We build small assembly, inspection and chip-handling machines, and each needs a short motorised axis to move heads, cameras and tables.
We want one ball screw linear module that serves them all, supplied without its motor.

1. Volume: 1,200 a year. Works cost aim: 240 euros each, tooling included.
2. Usable stroke: at least 100 mm.
3. Space over our machine bed: 300 mm long, 70 mm wide, 50 mm high, motor excluded.
4. It bolts to a flat bed with four M5 screws on 100 x 30 mm.
5. Our load plates need a face 33 mm above the bed with four M5 threads on 30 x 30 mm.
6. Load: 30 kg with the axis level, 10 kg with it upright. The load's centre of gravity is up to 50 mm from the mounting face.
7. Motor: our 100 W servo, 0.32 Nm at 3,000 rpm, shaft 8 mm and 25 mm long. It comes on a 10 mm thick adaptor with a 28 mm spigot and four M4 screws at 45 degrees on a 40 mm circle. A second adaptor has four M3 screws on the same circle, 30 degrees from horizontal.
8. With that motor: at least 220 mm/s, and at least 250 N of push.
9. Return to a taught position within 0.02 mm. Lead error may reach 0.1 mm over the stroke.
10. Mass: at most 2.2 kg.
11. Indoor air, 0 to 50 °C, with fine dust and small chips. Greasing must not require taking the load off.
12. If a slow move overruns at rated motor torque, it must end softly and without damage.
13. Leave fixings for our switch strip (M2.6, 15 mm above the bed, 100 mm apart, both sides) and for a later flat dust cover (two M3 at each end, 24 mm apart, both ends level).

---

## What the motor and the load ask for

The motor fixes the lead. Thrust is 2π x torque / lead, at about 90% efficiency. I allow 0.05 Nm for seal and bearing drag, an estimate still to be tested.

| Lead | Speed at 3,000 rpm | Thrust after drag | Result |
|---|---|---|---|
| 4 mm | 200 mm/s | 382 N | too slow |
| **5 mm** | **250 mm/s** | **305 N** | meets both |
| 10 mm | 500 mm/s | 153 N | too weak |

Without drag, the 5 mm lead gives 362 N. I design the thrust path for 360 N.

The level load is about 300 N. Its centre lies up to 60 mm from the screw axis, so full thrust while speeding up tilts the guide with at most 360 N x 60 mm = 21.6 Nm. Holding 10 kg upright takes only 98 N x 60 mm = 5.9 Nm.

## Fitting guide and screw under a 33 mm face

| Layout | Width | Verdict |
|---|---|---|
| Two 12 mm profile rails beside a separate nut | 27 + 27 + 24 = 78 mm | over 70 mm |
| The same with 9 mm rails | 20 + 20 + 24 = 64 mm | fits, but needs a base, two rails, their carriages, a nut and its housing, all aligned |
| **U-shaped rail, one block as carriage and nut** | **60 mm** | fewest precision pieces |

The cost aim decides between the last two. The U-rail is base and guide in one, and the block runs between its walls. The screw axis lies 23 mm above the bed and the block's top at 33 mm.

One row of 3.175 mm balls runs on each side, 17.6 mm above the bed. Both tracks are gothic arches of 0.52 ball diameters, so each ball touches at four points and carries load in every direction. Balls are selected by size to remove play. Sixteen balls at 3.19 mm pitch lie in each loaded row. The full tilt puts 21,600 x 23.9 / 6,920 = 75 N on an end ball, where 6,920 mm² is the sum of the squared ball distances. The static guide rating is estimated at 21 kN, still to be tested.

The carriage is 82 mm long over its stoppers. It has 197 mm between the bearing cover and the tail plate, so it travels 115 mm; 110 mm is the working stroke.

## Returning the screw's balls in 4 mm

Only 4 mm lies between the 12 mm screw and the block's top. A return tube does not fit: the loaded 2.5 mm balls reach 7.4 mm from the axis, and a second ball above them reaches 9.9 mm before any tube wall, with the face at 10 mm.

Instead, each circuit is a single turn. A zinc deflector lifts the balls to a 7.3 mm radius, over the crest, and puts them back one lead earlier. They clear the crest by 0.05 mm as drawn, and the channel lets them rise 0.2 mm more. Two circuits hold 32 balls, of which about three quarters carry load.

The circuits sit 3.5 leads and 1 lead from the block's middle, both towards the tail, with one deflector on top and one below. The groove then meets both end seals in the same phase, so one seal mould serves both ends. The end cap is also common to both. This saves two moulds.

## Holding the screw at one end only

Two angular contact bearings in the motor bracket take thrust both ways. The lock nut clamps their inner rings and a spacer against the screw's shoulder. At 5 Nm it pulls about 5 / (0.2 x 0.008) = 3.1 kN, or 91 MPa in the 6.6 mm neck. The cover clamps the outer rings and stands 0.5 mm off the bracket, so its screws press on the rings and not on the housing.

The tail bearing can slide 1 mm in its seat. A screw 30 °C warmer than the rail grows 0.07 mm over 200 mm. At the nut, at most 180 mm from the fixed bearings, this shifts taught positions by up to 0.063 mm, so the 0.02 mm allowed is used up at 30 x 0.02 / 0.063 = 9.5 °C. Positions must be taught and run on a warmed-up module; before release, the temperatures of screw and rail must be logged together over a working day and this routine agreed with the buyer.

Whirling is remote: with simple supports, 9.7 x 10⁷ x 9.8 / 213² is about 21,000 rpm, against 3,000.

Thrust that pulls the bracket off the rail tips it about its lower edge: 360 N x 22.5 mm = 8.1 Nm. The two upper M3 screws, 16.5 mm above that edge, see at most 245 N each.

## Aluminium housings, milled

The bracket and tail plate hold about 98 cm³ of metal. In steel they would add 0.5 kg and bring the module to almost 2.4 kg, over the limit. Die casting would need a die for each, and the seats, pilot and threads would still be machined. At 1,200 a year I mill both from bar.

## Keeping chips out and grease in

End seals wipe the rail and the screw, and strips cover the gaps above the tracks. Grease enters a nipple in the tail-side end cap and runs through grooves in the cap to both ball turns and the screw. Shallow grooves throttle the short ways, so that the far row is fed too.

## Pieces, materials and processes

| Piece | Material | Process and what it asks |
|---|---|---|
| Rail | steel C45 | cold-drawn section, sawn, milled, tracks hardened and ground; one section throughout |
| Block | 20MnCr5 | milled, groove cut on the lathe, carburised, lapped and ground; round pocket corners |
| Ball screw | steel C45 | turned, groove cut, hardened, journals ground; centre holes |
| Motor bracket, tail plate | aluminium 6061-T6 | milled, anodised; corner radii |
| Bearing cover | steel C45 | milled from flat bar |
| Spacer, lock nut | steel C45 | turned |
| Deflector | zinc | die cast; channel open along the pull |
| End cap, return guide | acetal | injection moulded; draft, open ball turns |
| End seal, stopper | NBR | compression moulded |
| Seal plate | steel DC01 | laser cut, moulded into the seal |
| Top seal | NBR | extruded, cut |
| Retaining wire | spring steel 301 | bent |

The allowed lead error lets me cut and polish the screw's groove instead of thread-grinding it, which serves the cost aim.

Bought: balls, bearings, clip, clamp-hub coupling (20 x 25 mm, 1 Nm), grease nipple and screws.

## Order of assembly

1. Fit deflectors and nut balls in the block, then return guides, guide balls, caps, wires and top seals.
2. Fit nipple, plug and end seals with their stoppers.
3. Wind the screw into the block, add spacer, tail bearing and clip, and slide everything into the rail.
4. Put the bearings and cover in the bracket, screw it to the rail and fit the lock nut.
5. Fit the tail plate. Run the block to each end to centre the housings before tightening.
6. Clamp on the coupling, grease and run in.

## Check against the brief

| Target | Verdict |
|---|---|
| 240 euros | not costed, which must be done from quotes, with tooling, before release; served by the one-piece carriage and nut, common caps and seals, cut screw and milled housings |
| Stroke 100 mm | met: 115 mm between stops |
| 300 x 70 x 50 mm | met: 270 x 60 x 44.5 mm |
| Bed, load face, motor and adaptors | met: bolts on 100 x 30 mm, face at 33 mm with M5 on 30 x 30 mm, 28 mm bore with M4 and M3 on a 40 mm circle; the short grip on the motor shaft is to be tested |
| 30 kg level, 10 kg upright | met: 75 + 300 / 32 = 84 N on an end ball, against 21,000 / 32 = 656 N by the estimated rating; ratings to be tested |
| 220 mm/s | met: 250 mm/s |
| 250 N | met by calculation: 305 N; drag to be tested |
| 0.02 mm return, 0.1 mm lead error | return missed if the screw warms or cools by over 9.5 °C against the rail after teaching; otherwise to be tested; the screw is toleranced to 0.05 mm in 300 mm, and 30 °C of warming adds 0.04 mm over the stroke: 0.09 mm of lead error, to be measured |
| 2.2 kg | met: under 1.9 kg |
| Dust, temperature | to be tested |
| Greasing under load | not shown: beside the stopper a nozzle may be only 2 x (6.08 - 3.5) = 5.16 mm thick; one must be found and tried under the buyer's load plate |
| Soft overrun | to be tested once the nipple is moved; stoppers should give about 1 mm at rated thrust; motor-end seal lip at risk if they give 1.3 mm or more |
| Switch strip, dust cover | met: M2.6 15 mm up and 100 mm apart, M3 24 mm apart; both cover seats lie 42 mm above the bed |

Weak spots still open:
- The screw does not lock itself. An upright axis needs a motor brake; the buyer must be asked whether the servo has one.
- The housings stand higher than the load face. A load plate may overhang the block by only 13 mm at each end, or it strikes them when the stoppers are crushed. The length of the buyer's plates is still to be asked.
- The motor shaft enters the coupling by 6.5 mm of a 9 mm hub. If it slips at 0.32 Nm, a longer coupling is needed.
- A stopper stands 0.3 mm from the nipple, hence the slim nozzle. Squeezed by 1 mm, it swells by about 3.5 x (√(5.5 / 4.5) - 1) = 0.37 mm and presses on the nipple, which must be moved away, together with the hole in the tail plate that takes it.
- A slow overrun at the motor end brings a seal lip close to the screw's spanner flats, whose edges may nick it. With flats 7 mm long the lip would run 0.7 mm onto them at the stop, and 1.7 mm with 1 mm of stopper crush. They are therefore 5 mm long and end 2 mm nearer the bearing cover, which is enough only if the stoppers are measured to crush by less than 2 - 0.7 = 1.3 mm; if not, stiffer stoppers are needed. The heads of the cover screws leave 2 mm of the flats free, and the ball groove cuts into that, so before release a thin spanner must be tried past them and must hold the screw against the lock nut's 5 Nm.
- Cutting leaves fine ridges in both helical grooves. Lapping and polishing must remove them, to be proved on first samples.
- The stoppers are for slow overruns, not for a crash at full speed. The host machine must guard the pinch between block and housings, which the buyer has yet to agree.

design.py (build123d, millimetres) builds the pieces and their assembly, and ends with product, the parts list, where each made piece names the folder of its shop programs. Its other words: bodies: what moves as one, the first standing still; joins: how the copies of a body hold; joints: a tree, each at 0 in the pose drawn; stops: copies that meet at the end of a range; couples: gears, screws, belts and cables; order: each copy with the way it comes from, and how far; show: about six seconds of the product at work; stands: false if it is held, hung or bolted down; mounted: what a wall, door or bench holds; part_of: the larger machine; carries: the load of its use; yearly: how many are made in a year; spec: the ratings, loads, sizes and flows of such a product; tolerances: datums, sizes and fits that matter, by piece.

FILE: design.py
"""Ball screw linear module: 60 mm steel U-rail, 12 x 5 screw, 110 mm working stroke."""
from itertools import pairwise
from math import copysign, cos, hypot, radians, sin, sqrt

from build123d import *


AXIS_Z = 23  # screw axis over the bed; all pieces but the rail are built about it
PITCH = {2: 0.4, 2.6: 0.45, 3: 0.5, 4: 0.7, 5: 0.8}
M3_CLEAR = 3.4
EDGE, BREAK = 0.5, 0.3

# Rail
RAIL_L, RAIL_W, RAIL_H = 200, 60, 22
WALL_IN, WALL_OUT, FLOOR, DATUM_H = 21.3, 29.4, 7.4, 8.2
FOOT_IN, FOOT_OUT, FOOT_H = 9.4, 23.5, 0.4
BOLT_X, BOLT_Y, BOLT_D, BOLT_SINK, BOLT_SEAT = 50, 15, 5.5, 9.5, 3.1  # for ISO 4762 M5 bed bolts
SWITCH_Z, SWITCH_DEPTH = 15, 4  # M2.6 for the optional switch rail
END_HOLES = [(y, z) for y in (-26, 26) for z in (-6, -18.5)]
END_DEPTH = 7
RELIEF_Y, RELIEF_W = 23.6, 1  # room for the retaining wire

# Ball tracks
GUIDE_BALL, NUT_BALL = 3.175, 2.5
CONFORMITY = 0.52  # no play: balls are picked by size to suit the grooves
TRACK_Y, TRACK_Z = 21.15, -5.4
TURN_R, RETURN_D = 3.25, 3.5
ENTRY_D, ENTRY_END_D, ENTRY_L = 3.7, 3.1, 1.5  # the block's tracks flare at both ends, so that balls take up their load gently
ROOT_D, ROOT_Y = 1.5, TRACK_Y - 1  # relief for the grinding wheel in the block's tracks
TURN_Y = TRACK_Y - TURN_R
ROW_BALLS, ROW_PITCH, TURN_STEP = 16, 3.19, 60

# Ball screw, left-handed
SCREW_D, LEAD = 12, 5
BALL_R, MOUTH_W, MOUTH_H = 6.15, 3, 0.4  # ball path, and the 45 degree lips up which the balls leave it
SHOULDER_X, THREAD_END = -99.5, 100
START_D, START_L = 9.5, 2  # lead-in for wipers and balls
JOURNAL_D, LOCK_PITCH, NECK_D, NECK_W = 8, 1, 6.6, 1.5
DRIVE_D, DRIVE_L = 6, 9  # h7
CENTRE_H = 1.8  # 60 degree centre holes
FLATS_X, FLATS_L, FLATS_AF, FLATS_TURN = -94.5, 5, 10, -45
TAIL_D, TAIL_SEAT, TAIL_END, CLIP_D, CLIP_T, CLIP_W = 6, 101.5, 109, 4, 0.7, 0.8

# Block
BLOCK_X = 4.5
BLOCK_L, BLOCK_W, BLOCK_TOP, BLOCK_BOTTOM, BLOCK_CORNER = 51, 42, 10, -11, 1.5
PAD_Y, PAD_H, LOAD_PITCH, LOAD_DEPTH = 9.3, 0.5, 30, 8  # M5 for the load
RECESS_W, RECESS_Y, RECESS_H, RECESS_R, RECESS_TAP = 15, 8.5, 1.5, 3, 3
NUT_D, NUT_END, FREE_D = 12.5, -1, 15
KEY_Z, KEY_W, KEY_H = 3, 6, 1.2  # 60 degree dovetail for the top seal
CAP_HOLES = [(-17, 3), (17, 3)]
CAP_DEPTH = 5
CAP_X = BLOCK_L / 2

# Deflectors: one turn of balls each; a return tube has no room in the 4 mm over the screw
# Their channels lie whole and half leads from the block's middle, so that one end seal meets the groove at both ends
CIRCUITS = [(3.5 * LEAD, 0), (LEAD, 180)]  # place along the block and side
CIRCUIT_BALLS, LIFT, LIFT_FROM, LIFT_TO, SHIFT_ARC, CHANNEL_R = 16, 1.15, 46, 14, 44, 1.45
POCKET_L, POCKET_Z, POCKET_R = 14, 8, 2.5
POCKET_X = CAP_X - POCKET_L / 2 - CIRCUITS[0][0]  # from the channel; the upper pocket opens to the end cap
WINDOW_L, WINDOW_W, WINDOW_TURN, PLUG_PLAY = 11.6, 6, 112, 0.16
PLATE_HOLES = [(POCKET_X + way * 4.2, way * 4.6) for way in (-1, 1)]
PLATE_EDGE, PLATE_SEAT = 0.8, 0.6

# End caps and seals
CAP_T, CAP_TOP, CAP_BORE, DRAFT = 8, 9, 13, 0.5
SEAT_R, SEAT_H, TONGUE_R, TONGUE_FROM, TONGUE_TO = 2.3, 6, 1.45, 2.2, 6.4
PEG_D, PEG_L, PEG_PLAY, BOSS_D = 2.5, 2, 0.16, 5.2
GROOVE_W, GROOVE_H, THROTTLE_H = 1, 0.8, 0.3
CORES = [  # places, length, width, slant and depth of the cap's core-outs
    ([(-8.3, -6.4), (8.3, -6.4)], 7.4, 4, 45, 6), ([(-16.8, -1), (16.8, -1)], 5.4, 1.8, 0, 4.5),
    ([(-15.8, -8.9), (15.8, -8.9)], 6.4, 1.6, 0, 4.5), ([(-15.4, 6.8), (15.4, 6.8)], 4.6, 1.8, 0, 6), ([(8.9, 5.7)], 6.2, 3.4, 0, 6), ([(-5.9, 6.7)], 2.6, 1.6, 0, 6)]
WIPER_T, BACKING_T = 1.2, 0.8
STOPS = [(-11, 0), (11, 0)]
STOP_D, STOP_L = 7, 5.5
STEM_D, BARB_D, BARB_L, PULL_D, PULL_L = 3.2, 3.8, 2, 2.4, 3
RAIL_PRESS, SCREW_PRESS, LIP_T, WIPER_SQUEEZE = 0.1, 0.05, 0.8, 0.15
BACKING_W, BACKING_BORE = BLOCK_W - 1, CAP_BORE + 2
NIPPLE, NIPPLE_D, NIPPLE_L = (-10, 6), 4.6, 7.2
PORT_L = 6  # thread of nipple and plug
WIRE_D, WIRE_Y, WIRE_R, WIRE_LEG, WIRE_HOOK, WIRE_SLOT = 0.6, 23.15, 1.2, 9.5, 2.5, 0.7
SEAL_X = CAP_X + CAP_T
FACE_X = SEAL_X + WIPER_T + BACKING_T

# Housings
HOUSE_W, HOUSE_TOP, HOUSE_BOTTOM, HOUSE_CORNER = 59.6, 21.5, -22.5, 1
LID_X, LID_Y, LID_DEPTH = 7, 12, 8  # M3 for the optional dust cover
LID_Z = 19  # it lies level on the bracket's step and the tail plate's top
BRACKET_L, BRACKET_WALL, ROOM_L, ROOM_W, ROOM_FLOOR, ROOM_R = 59, 18.5, 30.5, 41, -9.5, 3.5
STEP_L, STEP_H = 12.5, HOUSE_TOP - LID_Z
SIDE_X, SIDE_Y, SIDE_TOP = 14, 19.5, 11.5
PILOT_D, MOTOR_PCD, MOTOR_DEPTH, MOTOR_DRILL = 28, 40, 8, 9.1
MOTOR_M4, MOTOR_M3 = (45, 135, 225, 315), (30, 150, 210, 330)
TAIL_T, NOTCH_X, NOTCH_Y, NOTCH_TOP = 11, 6.5, 21, -2

# Bearings and what clamps them
THRUST_D, THRUST_W, SEAT_DEPTH, LIP_D = 22, 7, 16, 18
FLOAT_D, FLOAT_W, FLOAT_DEPTH = 15, 5, 7.5  # the tail bearing has 1 mm to float
TAIL_BORE, TAIL_CHAMFER = 13, 1.5
NOOK_D, NOOK_DEPTH = 5.5, 2.5  # takes the nipple when the stoppers are crushed
COVER_D, COVER_AF, COVER_T, COVER_GAP, COVER_BORE, COVER_PCD = 34, 23, 2.5, 0.5, 13, 28
COVER_ANGLES, COVER_DEPTH = (30, 150, 210, 330), 7
SPIGOT_D, SPIGOT_X, SPIGOT_RECESS = THRUST_D - 0.05, 2 * THRUST_W - SEAT_DEPTH, 1
COVER_X = COVER_GAP + COVER_T
SPACER_T, SPACER_BORE = 2.5, 8.1
LOCK_D, LOCK_HEAD, LOCK_SLOT_W, LOCK_SLOT_H, LOCK_SLOTS = 16, 6.5, 3.5, 2, (30, 150, 270)
NOSE_D, LOCK_L = 11.5, LOCK_HEAD + BRACKET_WALL - SEAT_DEPTH
COUPLING_D, COUPLING_L = 20, 25
MOTOR_SHAFT = 8  # 40 mm servo
LOCK_X = -RAIL_L / 2 - SEAT_DEPTH
DRIVE_X = LOCK_X - LOCK_L
CLIP_X = TAIL_SEAT + FLOAT_W

UP = (Align.CENTER, Align.CENTER, Align.MIN)
DOWN = (Align.CENTER, Align.CENTER, Align.MAX)


def facing(x, way=1):
    """Plane across the axis at x that looks along +x or -x; its first coordinate is way * y, its second z."""
    return Plane((x, 0, 0), (0, way, 0), (way, 0, 0))


def around(diameter, angles):
    return [(diameter / 2 * cos(radians(a)), diameter / 2 * sin(radians(a))) for a in angles]


def both_sides(half):
    return half + [(-y, z) for y, z in reversed(half)]


def drill(d, depth):
    Cylinder(d / 2, depth, align=DOWN, mode=Mode.SUBTRACT)


def seat(d, depth):
    drill(d, depth)
    Cone(d / 2, d / 2 + EDGE, EDGE, align=DOWN, mode=Mode.SUBTRACT)


def drill_depth(d, depth):
    return depth + 2.5 * PITCH[d]


def tap(d, depth, drilled=None):
    drill(d, depth)
    drill(d - PITCH[d], drilled or drill_depth(d, depth))


def turned(profile):
    """Solid of revolution about x from (x, diameter) corners."""
    with BuildPart() as part:
        with BuildSketch():
            Polygon(*[(x, d / 2) for x, d in profile], align=None)
        revolve(axis=Axis.X)
    return part.part


def ring(bore, outside, width):
    with BuildPart() as part:
        with BuildSketch():
            Circle(outside / 2)
            Circle(bore / 2, mode=Mode.SUBTRACT)
        extrude(amount=width)
    return part.part


def arch(ball):
    """Radius and centre offset of the gothic arch flanks, which a ball touches at 45 degrees."""
    radius = CONFORMITY * ball
    return radius, (radius - ball / 2) / sqrt(2)


def gothic(ball):
    radius, offset = arch(ball)
    with BuildSketch() as section:
        Rectangle(2 * ball, 2 * ball)
        for centre in around(2 * sqrt(2) * offset, (45, 135, 225, 315)):
            with Locations(centre):
                Circle(radius, mode=Mode.INTERSECT)
    return section.sketch


def ball_groove(start, end, through, lips=False, sunk=0):
    """Turns of the helical groove from start to end; it passes under the axis at x = through."""
    with BuildPart() as turn:
        with BuildLine():
            path = Helix(LEAD, LEAD, BALL_R - sunk, lefthand=True)
        with BuildSketch(Plane(path @ 0, (1, 0, 0), path % 0)):
            add(gothic(NUT_BALL))
            if lips:
                with Locations((SCREW_D / 2 - BALL_R, 0)):
                    Trapezoid(MOUTH_W + 2 * MOUTH_H, 2 * MOUTH_H, 45, rotation=90)
        sweep(path=path, is_frenet=True)
    first, last = int((start - through) // LEAD) - 1, int((end - through) // LEAD) + 1
    return [Pos(through + k * LEAD) * Rot(Y=90) * turn.part for k in range(first, last + 1)]


def circuit(angle):
    """Ball centre in one nut circuit, by its angle from the deflector, which lifts it over the crest."""
    rise = min(max((LIFT_FROM - abs(angle)) / (LIFT_FROM - LIFT_TO), 0), 1)
    radius = BALL_R + LIFT * sin(radians(90 * rise)) ** 2
    back = sin(radians(90 * min(max(angle / SHIFT_ARC, -1), 1))) / 2
    return Vector(LEAD * (angle / 360 - back), radius * sin(radians(angle)), radius * cos(radians(angle)))


def dovetail():
    """Seat of the top seal in the +y side of block and caps."""
    side, root, mouth = BLOCK_W / 2, KEY_W / 2, KEY_W / 2 - KEY_H / sqrt(3)
    return [(side, KEY_Z - mouth), (side - KEY_H, KEY_Z - root), (side - KEY_H, KEY_Z + root), (side, KEY_Z + mouth)]


def block_outline(top, width=BLOCK_W):
    side = width / 2
    return both_sides([(side - BLOCK_CORNER, BLOCK_BOTTOM), (side, BLOCK_BOTTOM + BLOCK_CORNER), (side, top - EDGE), (side - EDGE, top)])


def house_outline(top):
    side = HOUSE_W / 2
    return both_sides([(side - HOUSE_CORNER, HOUSE_BOTTOM), (side, HOUSE_BOTTOM + HOUSE_CORNER), (side, top)])


def rail_section():
    side = RAIL_W / 2
    with BuildSketch() as section:
        Polygon(*both_sides([
            (FOOT_IN - FOOT_H, FOOT_H), (FOOT_IN, 0), (FOOT_OUT, 0), (FOOT_OUT + FOOT_H, FOOT_H), (side - 1, FOOT_H),
            (side, FOOT_H + 1), (side, DATUM_H), (WALL_OUT, DATUM_H + side - WALL_OUT), (WALL_OUT, RAIL_H - 2),
            (24, RAIL_H), (WALL_IN, RAIL_H), (WALL_IN, 10.8), (9, FLOOR)]), align=None)
        fillet([v for v in section.vertices() if round(v.Y, 1) in (RAIL_H - 2, 10.8)], 2.5)
        with Locations((0, AXIS_Z + TRACK_Z)):
            Rectangle(2 * RELIEF_Y, RELIEF_W, mode=Mode.SUBTRACT)
    return section.sketch


def make_rail():
    with BuildPart() as rail:
        with BuildSketch(Plane.YZ):
            add(rail_section())
            with Locations((-TRACK_Y, AXIS_Z + TRACK_Z), (TRACK_Y, AXIS_Z + TRACK_Z)):
                add(gothic(GUIDE_BALL), mode=Mode.SUBTRACT)
        extrude(amount=RAIL_L / 2, both=True)
        with Locations((0, 0, RAIL_H)), GridLocations(2 * BOLT_X, 2 * BOLT_Y, 2, 2):
            drill(BOLT_D, RAIL_H)
            drill(BOLT_SINK, RAIL_H - BOLT_SEAT)
        for way in (-1, 1):
            with Locations(facing(way * RAIL_L / 2, way)), Locations([(y, AXIS_Z + z) for y, z in END_HOLES]):
                tap(3, END_DEPTH)
            with Locations([Plane((x, way * WALL_OUT, SWITCH_Z), z_dir=(0, way, 0)) for x in (-BOLT_X, BOLT_X)]):
                tap(2.6, SWITCH_DEPTH)
    return rail.part


def make_motor_bracket():
    """x = 0 is the face on the rail."""
    flange_x = -BRACKET_WALL - ROOM_L
    with BuildPart() as bracket:
        with BuildSketch(Plane.YZ):
            Polygon(*house_outline(HOUSE_TOP), align=None)
        extrude(amount=BRACKET_L, dir=(-1, 0, 0))
        with Locations((0, 0, HOUSE_TOP)):
            Box(2 * STEP_L, HOUSE_W, 2 * STEP_H, mode=Mode.SUBTRACT)
        with BuildSketch(Plane.XY.offset(ROOM_FLOOR)), Locations((flange_x + ROOM_L / 2, 0)):
            RectangleRounded(ROOM_L, ROOM_W, ROOM_R)
        extrude(amount=HOUSE_TOP - ROOM_FLOOR, mode=Mode.SUBTRACT)
        chamfer(bracket.faces().sort_by(Axis.Z)[-1].edges(), EDGE)
        chamfer(bracket.faces().sort_by(Axis.X)[-1].edges().sort_by(Axis.Z)[-1], EDGE)
        chamfer(bracket.faces().sort_by(Axis.X)[0].edges().filter_by(Axis.Z), EDGE)
        for way in (-1, 1):
            with BuildSketch(Plane.XZ.offset(way * SIDE_Y)), Locations((flange_x, SIDE_TOP)):
                RectangleRounded(-flange_x - SIDE_X, HOUSE_W, ROOM_R, align=(Align.MIN, Align.MAX))
            extrude(amount=way * HOUSE_W, mode=Mode.SUBTRACT)
        with Locations(facing(0)):
            seat(THRUST_D, SEAT_DEPTH)
            drill(LIP_D, BRACKET_WALL)
            with Locations(END_HOLES):  # the key reaches the screws through the motor flange
                drill(M3_CLEAR, BRACKET_L)
            with Locations(around(COVER_PCD, COVER_ANGLES)):
                tap(3, COVER_DEPTH)
        with Locations(facing(-BRACKET_L, -1)):  # motor face: pilot 28, M4 and M3 on PCD 40
            seat(PILOT_D, BRACKET_L - BRACKET_WALL)
            for d, angles in ((4, MOTOR_M4), (3, MOTOR_M3)):
                with Locations(around(MOTOR_PCD, angles)):
                    tap(d, MOTOR_DEPTH, MOTOR_DRILL)
        with Locations([(-LID_X, y, LID_Z) for y in (-LID_Y, LID_Y)]):
            tap(3, LID_DEPTH)
    return bracket.part


def make_tail_plate():
    """x = 0 is the face on the rail."""
    with BuildPart() as plate:
        with BuildSketch(Plane.YZ):
            Polygon(*house_outline(LID_Z), align=None)
        extrude(amount=TAIL_T, dir=(1, 0, 0))
        chamfer(plate.faces().sort_by(Axis.Z)[-1].edges() + plate.faces().sort_by(Axis.X)[-1].edges(), EDGE)
        with BuildSketch(facing(NOTCH_X)):
            for way, side in ((1, Align.MIN), (-1, Align.MAX)):
                with Locations((way * NOTCH_Y, NOTCH_TOP)):
                    RectangleRounded(HOUSE_W, HOUSE_W, ROOM_R, align=(side, Align.MAX))
        extrude(amount=TAIL_T, mode=Mode.SUBTRACT)
        with Locations(facing(TAIL_T)):
            CounterSinkHole(TAIL_BORE / 2, TAIL_BORE / 2 + TAIL_CHAMFER, counter_sink_angle=90)
        with Locations(facing(0, -1)):
            seat(FLOAT_D, FLOAT_DEPTH)
            with Locations(END_HOLES):
                drill(M3_CLEAR, TAIL_T)
            with Locations((-NIPPLE[0], NIPPLE[1])):
                drill(NOOK_D, NOOK_DEPTH)
        with Locations([(LID_X, y, LID_Z) for y in (-LID_Y, LID_Y)]):
            tap(3, LID_DEPTH)
    return plate.part


def cover_outline():
    with BuildSketch() as outline:
        Circle(COVER_D / 2)
        Rectangle(2 * COVER_D, COVER_AF, mode=Mode.INTERSECT)
    return outline.sketch


def make_bearing_cover():
    """The spigot presses on the outer rings; the flange stays clear of the bracket."""
    with BuildPart() as cover:
        with BuildSketch(facing(COVER_GAP)):
            add(cover_outline())
        extrude(amount=COVER_T)
        with Locations(facing(SPIGOT_X, -1)):
            Cylinder(SPIGOT_D / 2, COVER_GAP - SPIGOT_X, align=DOWN)
            chamfer(cover.faces().sort_by(Axis.X)[0].edges(), BREAK)
            drill(LIP_D, SPIGOT_RECESS)
            drill(COVER_BORE, COVER_X - SPIGOT_X)
        with Locations(facing(COVER_X)), Locations(around(COVER_PCD, COVER_ANGLES)):
            drill(M3_CLEAR, COVER_T)
    return cover.part


def make_spacer():
    with BuildPart() as spacer:
        add(ring(SPACER_BORE, SCREW_D, SPACER_T))
        chamfer(spacer.edges().filter_by(GeomType.CIRCLE).group_by(SortBy.RADIUS)[0], BREAK)
    return spacer.part


def make_lock_nut():
    """Its nose reaches through the bracket's lip to the inner ring."""
    with BuildPart() as nut:
        add(turned([(0, JOURNAL_D), (LOCK_L, JOURNAL_D), (LOCK_L, NOSE_D), (LOCK_HEAD, NOSE_D), (LOCK_HEAD, LOCK_D), (0, LOCK_D)]))
        chamfer(nut.edges().filter_by(GeomType.CIRCLE).group_by(SortBy.RADIUS)[-1], BREAK)
        with BuildSketch(Plane.YZ):
            for angle, place in zip(LOCK_SLOTS, around(LOCK_D, LOCK_SLOTS)):
                with Locations(place):
                    Rectangle(2 * LOCK_SLOT_H, LOCK_SLOT_W, rotation=angle)
        extrude(amount=LOCK_HEAD, mode=Mode.SUBTRACT)
        with Locations((LOCK_HEAD / 2, 0, LOCK_D / 2)):
            drill(3, LOCK_D / 2)
    return nut.part


def screw_profile():
    end, c, centre_d = DRIVE_X - DRIVE_L, EDGE, 2 * CENTRE_H / sqrt(3)
    return [(end + CENTRE_H, 0), (end, centre_d), (end, DRIVE_D - 2 * c), (end + c, DRIVE_D),
            (DRIVE_X, DRIVE_D), (DRIVE_X, NECK_D), (DRIVE_X + 0.7, JOURNAL_D),
            (LOCK_X, JOURNAL_D), (LOCK_X, NECK_D), (LOCK_X + NECK_W, NECK_D), (LOCK_X + NECK_W, JOURNAL_D),
            (SHOULDER_X, JOURNAL_D), (SHOULDER_X, SCREW_D), (THREAD_END - START_L, SCREW_D), (THREAD_END, START_D), (THREAD_END, JOURNAL_D),
            (TAIL_SEAT, JOURNAL_D), (TAIL_SEAT, TAIL_D), (CLIP_X, TAIL_D), (CLIP_X, CLIP_D), (CLIP_X + CLIP_W, CLIP_D),
            (CLIP_X + CLIP_W, TAIL_D), (TAIL_END - c, TAIL_D), (TAIL_END, TAIL_D - 2 * c), (TAIL_END, centre_d), (TAIL_END - CENTRE_H, 0)]


def make_ball_screw():
    with BuildPart() as screw:
        add(turned(screw_profile()))
        add(ball_groove(SHOULDER_X, THREAD_END, BLOCK_X + CIRCUITS[0][0], lips=True), mode=Mode.SUBTRACT)
        for turn in (FLATS_TURN, FLATS_TURN + 180):
            with Locations(Rot(X=turn) * Pos(FLATS_X, 0, FLATS_AF / 2)):
                Box(FLATS_L, SCREW_D, SCREW_D, align=UP, mode=Mode.SUBTRACT)
    return screw.part


def make_block():
    with BuildPart() as block:
        with BuildSketch(Plane.YZ):
            Polygon(*block_outline(BLOCK_TOP), align=None)
            with Locations((0, BLOCK_TOP)):
                Rectangle(2 * PAD_Y, 2 * PAD_H, mode=Mode.SUBTRACT)
            Circle(NUT_D / 2, mode=Mode.SUBTRACT)
            for way in (-1, 1):
                Polygon(*[(way * y, z) for y, z in dovetail()], align=None, mode=Mode.SUBTRACT)
                with Locations((way * TRACK_Y, TRACK_Z)):
                    add(gothic(GUIDE_BALL), mode=Mode.SUBTRACT)
                with Locations((way * ROOT_Y, TRACK_Z)):
                    Circle(ROOT_D / 2, mode=Mode.SUBTRACT)
                with Locations((way * (TURN_Y - TURN_R), TRACK_Z)):
                    Circle(RETURN_D / 2, mode=Mode.SUBTRACT)
        extrude(amount=CAP_X, both=True)
        with Locations(facing(-CAP_X, -1)):
            drill(FREE_D, CAP_X + NUT_END)
        add(ball_groove(NUT_END, CAP_X, CIRCUITS[0][0]), mode=Mode.SUBTRACT)
        for x, side in CIRCUITS:
            floor = Plane(Pos(x) * Rot(X=side) * Pos(Z=POCKET_Z))
            run_out = 0 if side else POCKET_R
            with BuildSketch(floor), Locations((POCKET_X + run_out / 2, 0)):
                RectangleRounded(POCKET_L + run_out, 2 * PAD_Y, POCKET_R)
            extrude(amount=POCKET_Z, mode=Mode.SUBTRACT)
            with BuildSketch(floor):
                SlotOverall(WINDOW_L, WINDOW_W, rotation=WINDOW_TURN)
                with Locations(PLATE_HOLES):
                    Circle(1)  # M2
            extrude(amount=-POCKET_Z, mode=Mode.SUBTRACT)
        with BuildSketch(Plane.XY.offset(BLOCK_TOP)), GridLocations(0, 2 * RECESS_Y + BLOCK_W, 1, 2):
            RectangleRounded(RECESS_W, BLOCK_W, RECESS_R)
        extrude(amount=-RECESS_H, mode=Mode.SUBTRACT)
        with Locations((0, 0, BLOCK_TOP)), GridLocations(LOAD_PITCH, LOAD_PITCH, 2, 2):
            tap(5, LOAD_DEPTH)
        with Locations((0, 0, BLOCK_TOP - RECESS_H)), GridLocations(0, LOAD_PITCH, 1, 2):
            tap(2.6, RECESS_TAP)
        with Locations(facing(CAP_X), facing(-CAP_X, -1)):
            with Locations(CAP_HOLES):
                tap(3, CAP_DEPTH)
            with Locations(STOPS):
                drill(PEG_D, PEG_L + 1)
            with Locations((-TRACK_Y, TRACK_Z), (TRACK_Y, TRACK_Z)):
                Cone(ENTRY_END_D / 2, ENTRY_D / 2, ENTRY_L, align=DOWN, mode=Mode.SUBTRACT)
            with Locations((TURN_R - TURN_Y, TRACK_Z), (TURN_Y - TURN_R, TRACK_Z)):
                Cone(RETURN_D / 2, RETURN_D / 2 + BREAK, BREAK, align=DOWN, mode=Mode.SUBTRACT)
    return block.part


def make_deflector():
    path = Spline([circuit(a) for a in range(-72, 73, 4)])
    half, top = PAD_Y - 0.2, BLOCK_TOP - PAD_H
    with BuildPart() as deflector:
        with BuildSketch(Plane.XY.offset(POCKET_Z)), Locations((POCKET_X, 0)):
            RectangleRounded(POCKET_L - 0.4, 2 * half, POCKET_R)
        extrude(amount=top, taper=2)
        with BuildSketch(Plane.YZ):
            with BuildLine():
                crown = ThreePointArc((-PAD_Y, POCKET_Z + PLATE_EDGE), (0, top), (PAD_Y, POCKET_Z + PLATE_EDGE))
                Polyline(crown @ 1, (PAD_Y, 0), (-PAD_Y, 0), crown @ 0)
            make_face()
        extrude(amount=POCKET_L, both=True, mode=Mode.INTERSECT)
        with BuildSketch(Plane.XY.offset(POCKET_Z)):
            SlotOverall(WINDOW_L - PLUG_PLAY, WINDOW_W - PLUG_PLAY, rotation=WINDOW_TURN)
        extrude(amount=POCKET_Z / 2, dir=(0, 0, -1), taper=1)
        Cylinder(NUT_D / 2, POCKET_L, rotation=(0, 90, 0), mode=Mode.SUBTRACT)
        for k in range(25):
            at, way = path @ (k / 24), path % (k / 24)
            with BuildSketch(Plane(at, Vector(0, 0, 1).cross(way), way)):
                with BuildLine():
                    roof = CenterArc((0, 0), CHANNEL_R, 0, 180)
                    Polyline(roof @ 1, (-CHANNEL_R - 0.1, -1.8), (CHANNEL_R + 0.1, -1.8), roof @ 0)
                make_face()
        loft(mode=Mode.SUBTRACT)
        with Locations((0, 0, top)), Locations(PLATE_HOLES):
            drill(2.2, top - POCKET_Z)
            drill(3.8, top - POCKET_Z - PLATE_SEAT)
    return deflector.part


def turn_pocket():
    """Room in the cap for one ball turn and its return guide, about the turn's axis."""
    r = RETURN_D / 2
    with BuildPart() as pocket:
        with BuildSketch(Plane.YZ):
            Rectangle(TURN_R, RETURN_D, align=(Align.MIN, Align.CENTER))
            Rectangle(SEAT_R, SEAT_H, align=(Align.MIN, Align.CENTER))
            Rectangle(1.3, SEAT_H + 1.2, align=(Align.MIN, Align.CENTER))  # clears the guide's gate mark
            with Locations((TURN_R, 0)):
                Circle(r)
        revolve(axis=Axis((0, 0, 0), (0, 0, -1)), revolution_arc=180)
    return pocket.part


def grease_grooves():
    # a deep groove feeds the far ball turn; shallow ones throttle the short ways to the screw and the near turn
    side, low = -13.7, -8.7
    fork = (side, -1.5)
    trunk = [NIPPLE, (side, 3.5), fork, (-6, low), (10, low), (TURN_Y - TURN_R, TRACK_Z)]
    with BuildPart() as grooves:
        for path, depth in ((trunk, GROOVE_H), ([NIPPLE, (-5, 3)], THROTTLE_H), ([fork, (side, TRACK_Z)], THROTTLE_H)):
            with BuildSketch(Plane.YZ):
                for start, end in pairwise(map(Vector, path)):
                    SlotCenterPoint((start + end) / 2, end, GROOVE_W)
            extrude(amount=depth, dir=(1, 0, 0))
    return grooves.part


def wire_seat():
    """Slot for the retaining wire's leg, and the pocket in which its hook catches, in the cap's +y side."""
    floor, bottom, ease = CAP_T - WIRE_D, CAP_T - WIRE_D - WIRE_HOOK, WIRE_R / 2
    inner, outer = WIRE_Y - WIRE_LEG - WIRE_SLOT / 2, WIRE_Y - WIRE_LEG + WIRE_SLOT / 2
    return [(CAP_T, WIRE_Y), (floor, WIRE_Y), (floor, outer + ease), (floor - ease, outer), (bottom, outer), (bottom, inner), (CAP_T, inner)]


def make_end_cap():
    """x = 0 is the face on the block."""
    turns = [(0, way * TURN_Y, TRACK_Z) for way in (-1, 1)]
    with BuildPart() as cap:
        with BuildSketch(Plane.YZ):
            Polygon(*block_outline(CAP_TOP), align=None)
            for way in (-1, 1):
                Polygon(*[(way * y, z) for y, z in dovetail()], align=None, mode=Mode.SUBTRACT)
            Circle(CAP_BORE / 2, mode=Mode.SUBTRACT)
        extrude(amount=CAP_T, dir=(1, 0, 0), taper=DRAFT)
        with BuildSketch(facing(TONGUE_FROM)), Locations((-TRACK_Y, TRACK_Z), (TRACK_Y, TRACK_Z)):
            Circle(TONGUE_R)  # tongues that scoop the balls out of the rail
        extrude(amount=TONGUE_TO - TONGUE_FROM, taper=DRAFT)
        with Locations(turns):
            add(turn_pocket(), mode=Mode.SUBTRACT)
        add(grease_grooves(), mode=Mode.SUBTRACT)
        for places, length, width, slant, depth in CORES:
            with BuildSketch(facing(CAP_T)):
                for y, z in places:
                    with Locations((y, z)):
                        SlotOverall(length, width, rotation=copysign(slant, y))
            extrude(amount=-depth, taper=2 * DRAFT, mode=Mode.SUBTRACT)
        with BuildSketch(Plane.YZ), Locations(STOPS):
            Circle((PEG_D - PEG_PLAY) / 2)
        extrude(amount=-PEG_L)
        with BuildSketch(facing(CAP_T)), Locations(CAP_HOLES):
            Circle(BOSS_D / 2)  # bosses carry the screws' clamp through the end seal's rubber
        extrude(amount=WIPER_T, taper=2 * DRAFT)
        with BuildSketch(Plane.YZ), Locations(CAP_HOLES):
            Circle(M3_CLEAR / 2)
        extrude(amount=CAP_T + WIPER_T, taper=-DRAFT, mode=Mode.SUBTRACT)
        with Locations(facing(CAP_T)):
            with Locations(STOPS):
                drill(BARB_D + 0.2, BARB_L + PULL_L + EDGE)
            with Locations(NIPPLE):
                drill(3, CAP_T)
        with BuildSketch(Plane.XY.offset(TRACK_Z)):
            Polygon(*wire_seat(), align=None)
            mirror(about=Plane.XZ)
        extrude(amount=WIRE_SLOT / 2, both=True, mode=Mode.SUBTRACT)
    return cap.part


def make_return_guide():
    with BuildPart() as guide:
        Cylinder(SEAT_R - 0.1, SEAT_H - 0.2)
        Torus(TURN_R, RETURN_D / 2, mode=Mode.SUBTRACT)
        split(bisect_by=Plane.YZ)
    return guide.part


def seal_section(width, bore):
    with BuildSketch() as section:
        Polygon(*block_outline(CAP_TOP, width), align=None)
        Circle(bore / 2, mode=Mode.SUBTRACT)
        for places, d in ((CAP_HOLES, M3_CLEAR), (STOPS, STEM_D)):
            with Locations(places):
                Circle(d / 2, mode=Mode.SUBTRACT)
        with Locations((NIPPLE[0], CAP_TOP)):
            SlotCenterToCenter(2 * (CAP_TOP - NIPPLE[1]), NIPPLE_D + 0.4, rotation=90, mode=Mode.SUBTRACT)
    return section.sketch


def make_seal_plate():
    with BuildPart() as plate:
        with BuildSketch(Plane.YZ):
            add(seal_section(BACKING_W, BACKING_BORE))
        extrude(amount=BACKING_T, dir=(1, 0, 0))
    return plate.part


def make_end_seal():
    """Drawn unsqueezed. Its lips wipe the rail's walls and tracks, and the screw's crest and groove."""
    thick = WIPER_T + WIPER_SQUEEZE
    with BuildPart() as screw:
        Cylinder(SCREW_D / 2 - SCREW_PRESS, LEAD, rotation=(0, 90, 0))
        add(ball_groove(-LEAD / 2, LEAD / 2, CIRCUITS[0][0] - SEAL_X, lips=True, sunk=SCREW_PRESS), mode=Mode.SUBTRACT)
    with BuildPart() as seal:
        with BuildSketch(facing(-WIPER_SQUEEZE)):
            add(seal_section(2 * (WALL_IN + RAIL_PRESS), SCREW_D / 2))
            with Locations((-TRACK_Y, TRACK_Z), (TRACK_Y, TRACK_Z)):
                Circle(GUIDE_BALL / 2 + RAIL_PRESS)
                Rectangle(2 * (RELIEF_Y - TRACK_Y), RELIEF_W)
            with Locations(CAP_HOLES):
                Circle(BOSS_D / 2 + 0.2, mode=Mode.SUBTRACT)
        extrude(amount=thick)
        with BuildSketch(facing(-WIPER_SQUEEZE)):
            with Locations((0, RAIL_H - AXIS_Z)):
                Rectangle(RAIL_W, RAIL_H, align=(Align.CENTER, Align.MAX))
            Rectangle(BACKING_W, RAIL_W, mode=Mode.SUBTRACT)
            Circle(BACKING_BORE / 2)
        extrude(amount=thick - LIP_T, mode=Mode.SUBTRACT)
        add(screw.part, mode=Mode.SUBTRACT)
    return seal.part


def top_seal_section():
    """A dovetail root, and a lip, drawn unbent, that presses on the rail's top."""
    side, top = BLOCK_W / 2, RAIL_H - AXIS_Z
    return [*dovetail(), (side, 6), (side + 0.8, 6), (side + 0.8, top + 1.4), (24.5, top + 1), (26, top), (25.7, top - 1.3),
            (24, top), (side, top + 0.5)]


def make_top_seal():
    with BuildPart() as seal:
        with BuildSketch(Plane.YZ):
            Polygon(*top_seal_section(), align=None)
        extrude(amount=SEAL_X, both=True)
    return seal.part


def make_stopper():
    """90 Shore A. Its barb is drawn through the loose end seal by the tail."""
    neck = SEAL_X - FACE_X
    tip = neck - BARB_L - PULL_L
    return turned([(tip, 0), (tip, PULL_D), (neck - BARB_L, PULL_D), (neck - EDGE, BARB_D), (neck, BARB_D), (neck, STEM_D), (0, STEM_D),
                   (0, STOP_D), (STOP_L - EDGE, STOP_D), (STOP_L, STOP_D - 2 * EDGE), (STOP_L, 0)])


def make_retaining_wire():
    """It is bowed to spring its hooks into the two caps."""
    x = SEAL_X - WIRE_D / 2
    with BuildPart() as wire:
        with BuildLine():
            path = FilletPolyline(both_sides([(x - WIRE_HOOK, -WIRE_LEG), (x, -WIRE_LEG), (x, 0)]), radius=WIRE_R)
        with BuildSketch(Plane(path @ 0, z_dir=path % 0)):
            Circle(WIRE_D / 2)
        sweep()
    return wire.part


# Bought parts
def socket_screw(length, button=False):
    """M3, ISO 4762 or ISO 7380."""
    with BuildPart() as screw:
        head = Cylinder(2.85, 1.65, align=UP) if button else Cylinder(2.75, 3, align=UP)
        top = head.bounding_box().max.Z
        fillet(screw.edges().sort_by(Axis.Z)[-1], 1.35 if button else 0.3)
        Cylinder(1.5, length, align=DOWN)
        with BuildSketch(Plane.XY.offset(top)):
            RegularPolygon(1 if button else 1.25, 6, major_radius=False)
        extrude(amount=-0.55 * top, mode=Mode.SUBTRACT)
    return screw.part


def set_screw(length, tip=0):
    """M3, ISO 4026, or with a brass tip."""
    with BuildPart() as screw:
        Cylinder(1.5, length - tip, align=DOWN)
        Cylinder(1, length, align=DOWN)
        with BuildSketch():
            RegularPolygon(0.75, 6, major_radius=False)
        extrude(amount=-1.2, mode=Mode.SUBTRACT)
    return screw.part


def make_deflector_screw():
    with BuildPart() as screw:
        Cylinder(1.75, 0.9, align=UP)
        fillet(screw.edges().sort_by(Axis.Z)[-1], 0.5)
        Cylinder(1, 3, align=DOWN)
        with Locations((0, 0, 0.9)), PolarLocations(0, 2, angular_range=180):
            Box(2, 0.5, 1.4, mode=Mode.SUBTRACT)
    return screw.part


def make_grease_nipple():
    with BuildPart() as nipple:
        add(turned([(-PORT_L, 1), (-PORT_L, 3), (0, 3), (0, NIPPLE_D), (NIPPLE_L, NIPPLE_D), (NIPPLE_L, 1)]))
        fillet(nipple.faces().sort_by(Axis.X)[-1].outer_wire().edges(), 1.4)
        with Locations((3.7, 0, 0)), GridLocations(0, 5, 1, 2):
            Box(3, 1, NIPPLE_D, mode=Mode.SUBTRACT)
    return nipple.part


def make_coupling():
    """x = 0 is the screw's end of it; each hub is slit and drawn shut by its own screw."""
    with BuildPart() as coupling:
        add(turned([(0, DRIVE_D), (0, COUPLING_D), (-COUPLING_L, COUPLING_D), (-COUPLING_L, MOTOR_SHAFT),
                    (-COUPLING_L / 2, MOTOR_SHAFT), (-COUPLING_L / 2, DRIVE_D)]))
        chamfer(coupling.edges().filter_by(GeomType.CIRCLE).group_by(SortBy.RADIUS)[-1], 0.8)
        for x, turn in ((-4.5, 0), (4.5 - COUPLING_L, 180)):
            with Locations(Pos(x) * Rot(X=turn)):
                Box(9, COUPLING_D, 1, align=(Align.CENTER, Align.MIN, Align.CENTER), mode=Mode.SUBTRACT)
                with Locations((0, 6.3, 3)):
                    Cylinder(2.6, COUPLING_D, align=UP, mode=Mode.SUBTRACT)
                    Cylinder(2.25, 2.5, align=UP)
    return coupling.part


def make_clip():
    with BuildPart() as clip:
        add(ring(CLIP_D, 9, CLIP_T))
        Box(3.4, 9, 2, align=(Align.CENTER, Align.MIN, Align.CENTER), mode=Mode.SUBTRACT)
    return clip.part


# Places
AXIS = Pos(Z=AXIS_Z)
BLOCK = AXIS * Pos(BLOCK_X)
ENDS = [BLOCK, BLOCK * Rot(Z=180)]  # tail end and +y side, then motor end and -y side
DEFLECTORS = [BLOCK * Pos(x) * Rot(X=side) for x, side in CIRCUITS]
THRUST_X = [LOCK_X, LOCK_X + THRUST_W]
LOOP = Spline([circuit(a) for a in range(-180, 180, 4)], periodic=True)
NUT_BALLS = [(place * Pos(LOOP @ (k / CIRCUIT_BALLS))).position for place in DEFLECTORS for k in range(CIRCUIT_BALLS)]
ROW = [(k - (ROW_BALLS - 1) / 2) * ROW_PITCH for k in range(ROW_BALLS)]
TRACK_BALLS = [end * Pos(x, TRACK_Y, TRACK_Z) for end in ENDS for x in ROW]
RETURN_BALLS = [end * Pos(x, TURN_Y - TURN_R, TRACK_Z) for end in ENDS for x in ROW]
TURN_BALLS = [end * Pos(CAP_X + x, way * TURN_Y + y, TRACK_Z) for end in ENDS for way in (-1, 1)
              for x, y in around(2 * TURN_R, (-TURN_STEP, TURN_STEP, 0))]


def on_axis(x):
    return AXIS * facing(x).location


def on_face(x, places, way=1):
    return [facing(x, way).location * Pos(*p) for p in places]

if __name__ == "__main__":
    cap, guide, seal, backing, top_seal = make_end_cap(), make_return_guide(), make_end_seal(), make_seal_plate(), make_top_seal()
    wire, stopper, deflector, deflector_screw = make_retaining_wire(), make_stopper(), make_deflector(), make_deflector_screw()
    guide_ball, nut_ball = Sphere(GUIDE_BALL / 2), Sphere(NUT_BALL / 2)
    inner, outer = ring(JOURNAL_D, 12.5, THRUST_W), ring(13, THRUST_D, THRUST_W)
    m3x20, m3x12, m3x8, button = socket_screw(20), socket_screw(12), socket_screw(8), socket_screw(14, button=True)
    assembly = Compound(children=[
        Location() * make_rail(),  # Rail-1
        AXIS * Pos(-RAIL_L / 2) * make_motor_bracket(),  # Motor bracket-1
        AXIS * Pos(RAIL_L / 2) * make_tail_plate(),  # Tail plate-1
        AXIS * Pos(-RAIL_L / 2) * make_bearing_cover(),  # Bearing cover-1
        *[AXIS * p * m3x20 for p in on_face(-RAIL_L / 2 - SIDE_X, END_HOLES, -1)],  # Bracket screw
        *[AXIS * p * m3x12 for p in on_face(RAIL_L / 2 + NOTCH_X, END_HOLES)],  # Tail screw
        *[AXIS * p * m3x8 for p in on_face(-RAIL_L / 2 + COVER_X, around(COVER_PCD, COVER_ANGLES))],  # Cover screw, thread lock
        *[on_axis(x) * outer for x in THRUST_X],  # Thrust bearing outer ring
        *[on_axis(x) * inner for x in THRUST_X],  # Thrust bearing inner ring
        on_axis(TAIL_SEAT) * ring(9.3, FLOAT_D, FLOAT_W),  # Tail bearing outer ring-1
        on_axis(TAIL_SEAT) * ring(TAIL_D, 8.9, FLOAT_W),  # Tail bearing inner ring-1
        on_axis(CLIP_X) * make_clip(),  # Clip-1
        AXIS * make_ball_screw(),  # Ball screw-1
        on_axis(SHOULDER_X - SPACER_T) * make_spacer(),  # Spacer-1
        AXIS * Pos(DRIVE_X) * make_lock_nut(),  # Lock nut-1
        AXIS * Pos(DRIVE_X + LOCK_HEAD / 2, 0, LOCK_D / 2) * set_screw(4, tip=0.8),  # Lock screw, thread lock-1
        AXIS * Pos(DRIVE_X - EDGE) * make_coupling(),  # Coupling-1
        BLOCK * make_block(),  # Block-1
        *[place * deflector for place in DEFLECTORS],  # Deflector
        *[place * Pos(*p, POCKET_Z + PLATE_SEAT) * deflector_screw for place in DEFLECTORS for p in PLATE_HOLES],  # Deflector screw, thread lock
        *[Pos(p) * nut_ball for p in NUT_BALLS],  # Nut ball
        *[place * guide_ball for place in TRACK_BALLS + RETURN_BALLS + TURN_BALLS],  # Guide ball
        *[end * Pos(CAP_X, way * TURN_Y, TRACK_Z) * guide for end in ENDS for way in (-1, 1)],  # Return guide
        *[end * Pos(CAP_X) * cap for end in ENDS],  # End cap
        *[end * Pos(0, WIRE_Y, TRACK_Z) * wire for end in ENDS],  # Retaining wire
        *[end * top_seal for end in ENDS],  # Top seal
        *[end * Pos(SEAL_X) * seal for end in ENDS],  # End seal
        *[end * Pos(SEAL_X + WIPER_T) * backing for end in ENDS],  # Seal plate
        *[end * p * button for end in ENDS for p in on_face(FACE_X, CAP_HOLES)],  # Cap screw, thread lock
        *[end * Pos(FACE_X, *p) * stopper for end in ENDS for p in STOPS],  # Stopper
        ENDS[0] * Pos(SEAL_X, *NIPPLE) * make_grease_nipple(),  # Grease nipple-1
        ENDS[1] * on_face(SEAL_X, [NIPPLE])[0] * set_screw(PORT_L),  # Grease plug-1
    ])


def copies(name, first, last=None):
    return [f"{name}-{k}" for k in range(first, (last or first) + 1)]


def put(names, way, travel, **more):
    return {"put": names, "from": way, "travel": travel, **more}


def made(folder, material, finish, **more):
    return {"folder": folder, "material": material, "finish": finish, **more}


def male(d, start, end, pitch=None):
    return [{"male": True, "d": d, "pitch": pitch or PITCH[d], "from": start, "to": end}]


TAILWARD, MOTORWARD, ABOVE, BELOW = [1, 0, 0], [-1, 0, 0], [0, 0, 1], [0, 0, -1]
REACH = FACE_X + STOP_L
STROKE = [-RAIL_L / 2 + COVER_X + REACH - BLOCK_X, RAIL_L / 2 - REACH - BLOCK_X]
TRACK_N, RETURN_N = len(TRACK_BALLS), len(TRACK_BALLS + RETURN_BALLS)
NUT_CREST = [CIRCUITS[0][0] + LEAD / 2, 0, -NUT_D / 2]
THRUST_BEARING = "sealed angular contact ball bearing 708-2RZ, 8x22x7, matched pair, greased for life"
TAIL_BEARING = "shielded deep groove ball bearing 696-2Z, 6x15x5, greased for life"


def tracks(z, outward):
    """Tolerances of the two guide tracks, where the balls bear."""
    contact = round(GUIDE_BALL / 2 / sqrt(2), 2)
    return [{"at": [0, way * (TRACK_Y + outward * contact), z - contact], "position": 0.01, "ra": 0.2} for way in (-1, 1)]


def end_steps(k, way):
    """Closes one end of the block."""
    return [put(copies("Return guide", 2 * k - 1, 2 * k), way, 10),
            *[put([ball], way, 10) for ball in copies("Guide ball", RETURN_N + 6 * k - 5, RETURN_N + 6 * k)],
            put(copies("End cap", k), way, 20)]


def seal_steps(k, way):
    # the rubber is moulded onto its plate, not put on at the bench
    return [{"group": f"wiper {k}", "steps": [{"put": copies("Seal plate", k)}, put(copies("End seal", k), [-v for v in way], 5),
                                              put(copies("Stopper", 2 * k - 1, 2 * k), way, 12)]},
            put([f"@wiper {k}"], way, 12),
            put(copies("Cap screw, thread lock", 2 * k - 1, 2 * k), way, 20)]  # 0.15 Nm, as they clamp acetal


product = {
    "name": "Ball screw linear module",
    "yearly": 1200,
    "pieces": {
        "Rail": made("rail", "steel C45", "blackened steel"),
        "Motor bracket": made("motor_bracket", "aluminium 6061-T6", "black anodised"),
        "Tail plate": made("tail_plate", "aluminium 6061-T6", "black anodised"),
        "Bearing cover": made("bearing_cover", "steel C45", "blackened steel"),
        "Ball screw": made("ball_screw", "steel C45", "steel",
                           threads=male(JOURNAL_D, [DRIVE_X, 0, 0], [LOCK_X, 0, 0], LOCK_PITCH)),
        "Spacer": made("spacer", "steel C45", "steel"),
        "Lock nut": made("lock_nut", "steel C45", "blackened steel",
                         threads=[{"male": False, "d": JOURNAL_D, "pitch": LOCK_PITCH, "from": [0, 0, 0], "to": [LOCK_L, 0, 0]}]),
        "Block": made("block", "case-hardening steel 20MnCr5", "steel"),
        "Deflector": made("deflector", "zinc", "chrome"),
        "End cap": made("end_cap", "acetal (POM)", "black plastic"),
        "Return guide": made("return_guide", "acetal (POM)", "black plastic"),
        "Retaining wire": made("retaining_wire", "stainless spring steel 301", "steel", flexible=True),
        "Top seal": made("top_seal", "rubber NBR", "black rubber"),
        "End seal": made("end_seal", "rubber NBR", "black rubber"),
        "Seal plate": made("seal_plate", "steel DC01", "blackened steel"),
        "Stopper": made("stopper", "rubber NBR", "black rubber"),
        "Guide ball": {"bought": f"BALL {GUIDE_BALL}"},
        "Nut ball": {"bought": f"BALL {NUT_BALL}"},
        "Thrust bearing outer ring": {"bought": THRUST_BEARING, "material": "bearing steel 100Cr6", "finish": "steel", "grams": 8},
        "Thrust bearing inner ring": {"bought": THRUST_BEARING, "material": "bearing steel 100Cr6", "finish": "steel", "grams": 4},
        "Tail bearing outer ring": {"bought": TAIL_BEARING, "material": "bearing steel 100Cr6", "finish": "steel", "grams": 2.7},
        "Tail bearing inner ring": {"bought": TAIL_BEARING, "material": "bearing steel 100Cr6", "finish": "steel", "grams": 1.2},
        "Clip": {"bought": "DIN6799 4"},
        "Bracket screw": {"bought": "ISO4762 M3x20", "finish": "blackened steel"},
        "Tail screw": {"bought": "ISO4762 M3x12", "finish": "blackened steel"},
        "Cover screw, thread lock": {"bought": "ISO4762 M3x8", "finish": "blackened steel"},
        "Cap screw, thread lock": {"bought": "ISO7380 M3x14", "finish": "blackened steel"},
        "Grease plug": {"bought": "ISO4026 M3x6", "finish": "blackened steel"},
        "Lock screw, thread lock": {"bought": "brass-tipped set screw M3x4", "material": "steel", "finish": "blackened steel",
                                    "threads": male(3, [0, 0, 0], [0, 0, -3.2])},
        "Deflector screw, thread lock": {"bought": "low pan head screw M2x3, cross recess", "material": "stainless steel 304",
                                         "finish": "stainless steel", "threads": male(2, [0, 0, 0], [0, 0, -3])},
        "Grease nipple": {"bought": "grease nipple M3 x 6, straight, with ball check", "material": "stainless steel 303", "finish": "stainless steel",
                          "threads": male(3, [0, 0, 0], [-PORT_L, 0, 0])},
        "Coupling": {"bought": "clamp-hub shaft coupling 20 x 25, bores 6 and 8, 1 Nm", "material": "aluminium", "finish": "aluminium", "grams": 18},
    },
    "bodies": {
        "frame": ["Rail-1"],
        "screw": ["Ball screw-1", "Spacer-1", "Lock nut-1", "Lock screw, thread lock-1", "Coupling-1", "Clip-1",
                  "Tail bearing inner ring-1", *copies("Thrust bearing inner ring", 1, 2)],
        "carriage": ["Block-1", "Grease nipple-1", "Grease plug-1",
                     *copies("Nut ball", 1, len(NUT_BALLS)), *copies("Guide ball", 1, RETURN_N + len(TURN_BALLS)),
                     *[c for name in ("Deflector", "End cap", "Retaining wire", "Top seal", "End seal", "Seal plate") for c in copies(name, 1, 2)],
                     *[c for name in ("Deflector screw, thread lock", "Return guide", "Cap screw, thread lock", "Stopper") for c in copies(name, 1, 4)]],
    },
    "joins": [["Coupling-1", "Ball screw-1", "clamp"],
              *[[f"End seal-{k}", f"Seal plate-{k}", "overmould"] for k in (1, 2)],
              *[[f"Stopper-{k}", f"End seal-{(k + 1) // 2}", "snap"] for k in (1, 2, 3, 4)]],
    "joints": [
        {"name": "drive", "type": "hinge", "on": "frame", "moves": "screw", "at": [0, 0, AXIS_Z], "axis": TAILWARD,
         "range": [s * 360 / LEAD for s in STROKE]},
        {"name": "travel", "type": "slide", "on": "frame", "moves": "carriage", "at": [BLOCK_X, 0, AXIS_Z], "axis": TAILWARD, "range": STROKE},
    ],
    "couples": [{"follows": "travel", "drive": "drive", "ratio": LEAD / 360, "left": True, "between": ["Nut ball-1", "Ball screw-1"]}],
    "stops": [{"joint": "travel", "at": STROKE[0], "between": ["Stopper-3", "Bearing cover-1"]},
              {"joint": "travel", "at": STROKE[1], "between": ["Stopper-1", "Tail plate-1"]}],
    "order": [
        {"put": ["Rail-1"]},
        {"group": "slide", "steps": [
            {"put": ["Block-1"]},
            *[step for k, way in ((1, ABOVE), (2, BELOW)) for step in (
                put(copies("Deflector", k), way, 12), put(copies("Deflector screw, thread lock", 2 * k - 1, 2 * k), way, 10))],
            # grease and a mandrel keep the balls in their grooves until the screw is wound in
            *[{"put": copies("Nut ball", k), "path": [[0, -p.Y, AXIS_Z - p.Z], [30, 0, 0]]}
              for k, p in sorted(enumerate(NUT_BALLS, 1), key=lambda b: -hypot(b[1].Y, b[1].Z - AXIS_Z))],
            *end_steps(1, TAILWARD),
            *[put(copies("Guide ball", k), MOTORWARD, 55) for k, _ in sorted(enumerate(TRACK_BALLS + RETURN_BALLS, 1), key=lambda b: -b[1].position.X)],
            *end_steps(2, MOTORWARD),
            put(["Retaining wire-1"], [0, 1, 0], 12), put(["Retaining wire-2"], [0, -1, 0], 12),
            put(copies("Top seal", 1, 2), TAILWARD, 70),
            put(["Grease nipple-1"], TAILWARD, 15), put(["Grease plug-1"], MOTORWARD, 15),
            *seal_steps(1, TAILWARD), *seal_steps(2, MOTORWARD),
            put(["Ball screw-1"], MOTORWARD, 150, lead=-LEAD, at=[0, 0, AXIS_Z]),
            put(["Spacer-1"], MOTORWARD, 40),
            put(["Tail bearing outer ring-1", "Tail bearing inner ring-1"], TAILWARD, 10),
            put(["Clip-1"], BELOW, 12)]},
        put(["@slide"], MOTORWARD, 220),
        {"group": "fixed end", "steps": [
            {"put": ["Motor bracket-1"]},
            *[put([f"Thrust bearing outer ring-{k}", f"Thrust bearing inner ring-{k}"], TAILWARD, 20) for k in (1, 2)],
            put(["Bearing cover-1"], TAILWARD, 10), put(copies("Cover screw, thread lock", 1, 4), TAILWARD, 15)]},  # crosswise, 0.5 Nm
        # each housing is centred by running the block up to it before its screws are tightened
        put(["@fixed end"], MOTORWARD, 45),
        *[{"put": copies("Bracket screw", k, k + 1), "path": [[-22, 0, 0], [0, y, 0]]} for k, y in ((1, 15), (3, -15))],
        put(["Lock nut-1"], MOTORWARD, 50), put(["Lock screw, thread lock-1"], ABOVE, 30),
        put(["Tail plate-1"], TAILWARD, 15), put(copies("Tail screw", 1, 4), TAILWARD, 20),
        put(["Coupling-1"], MOTORWARD, 40),
    ],
    "show": [{"move": {"drive": 3600}, "seconds": 1.5}, {"move": {"drive": -4140}, "seconds": 3}, {"move": {"drive": 0}, "seconds": 1.5}],
    "stands": False, "mounted": ["Rail-1"], "part_of": "assembly or inspection machine",
    "carries": [{"on": ["Block-1"], "newtons": 300}],
    "tolerances": {
        # tracks straight and parallel within 0.005; what is left of their spacing is taken up by the balls' size
        "Rail": {"general": "ISO 2768-mK", "datums": [[0, BOLT_Y, 0], [0, -RAIL_W / 2, DATUM_H / 2]], "features": [
            *tracks(AXIS_Z + TRACK_Z, 1), {"at": [-RAIL_L / 2, 0, FLOOR / 2], "place": 0.02}, {"at": [RAIL_L / 2, 0, FLOOR / 2], "place": 0.02}]},
        "Block": {"general": "ISO 2768-fH", "datums": [[-20, LOAD_PITCH / 2, BLOCK_TOP], NUT_CREST], "features": [
            *tracks(TRACK_Z, -1), {"at": NUT_CREST, "size": "H7", "position": 0.01, "ra": 0.2}]},
        "Motor bracket": {"general": "ISO 2768-mK", "datums": [[0, 20, 10], [-THRUST_W, 0, THRUST_D / 2]], "features": [
            {"at": [-THRUST_W, 0, THRUST_D / 2], "size": "H7", "ra": 0.8},
            {"at": [5 - BRACKET_L, 0, PILOT_D / 2], "size": [0, 0.03], "position": 0.05}]},
        "Tail plate": {"general": "ISO 2768-mK", "datums": [[0, 20, 10], [FLOAT_W, 0, FLOAT_D / 2]], "features": [
            {"at": [FLOAT_W, 0, FLOAT_D / 2], "size": "H7", "ra": 0.8}]},
        # lead to ISO 3408 class 7, 0.05 in 300; straightened until the groove runs within 0.03 of the journals
        "Ball screw": {"general": "ISO 2768-fH", "features": [
            {"at": [THRUST_X[1], 0, JOURNAL_D / 2], "size": "js5", "ra": 0.4}, {"at": [TAIL_SEAT + 2, 0, TAIL_D / 2], "size": "js6", "ra": 0.4},
            {"at": [DRIVE_X - 4, 0, DRIVE_D / 2], "size": "h7"}]},
    },
    # watts and torque are those of the user's motor, which is not supplied; the work is its thrust less the drag
    "spec": {"size": [270, 60, 44.5], "grams": 1800, "rpm": 3000, "watts": 100, "range_c": [0, 50], "celsius": [0, 50],
             "mates": [["Motor bracket-1", "PCD 40", [-RAIL_L / 2 - BRACKET_L, 0, AXIS_Z], MOTORWARD],
                       ["Block-1", "holes 30", [BLOCK_X, 0, AXIS_Z + BLOCK_TOP], ABOVE], ["Block-1", "M5"],
                       ["Rail-1", "holes 100 x 30", [0, 0, 0], BELOW]],
             "work": [{"drive": "drive", "by": "motor", "out": "travel", "travel": 110, "newtons": 300, "rated": 320}],
             "loads": [{"on": "Block-1", "newtons": 360, "way": TAILWARD}, {"joint": "drive", "newton_metres": 0.32}]},
}
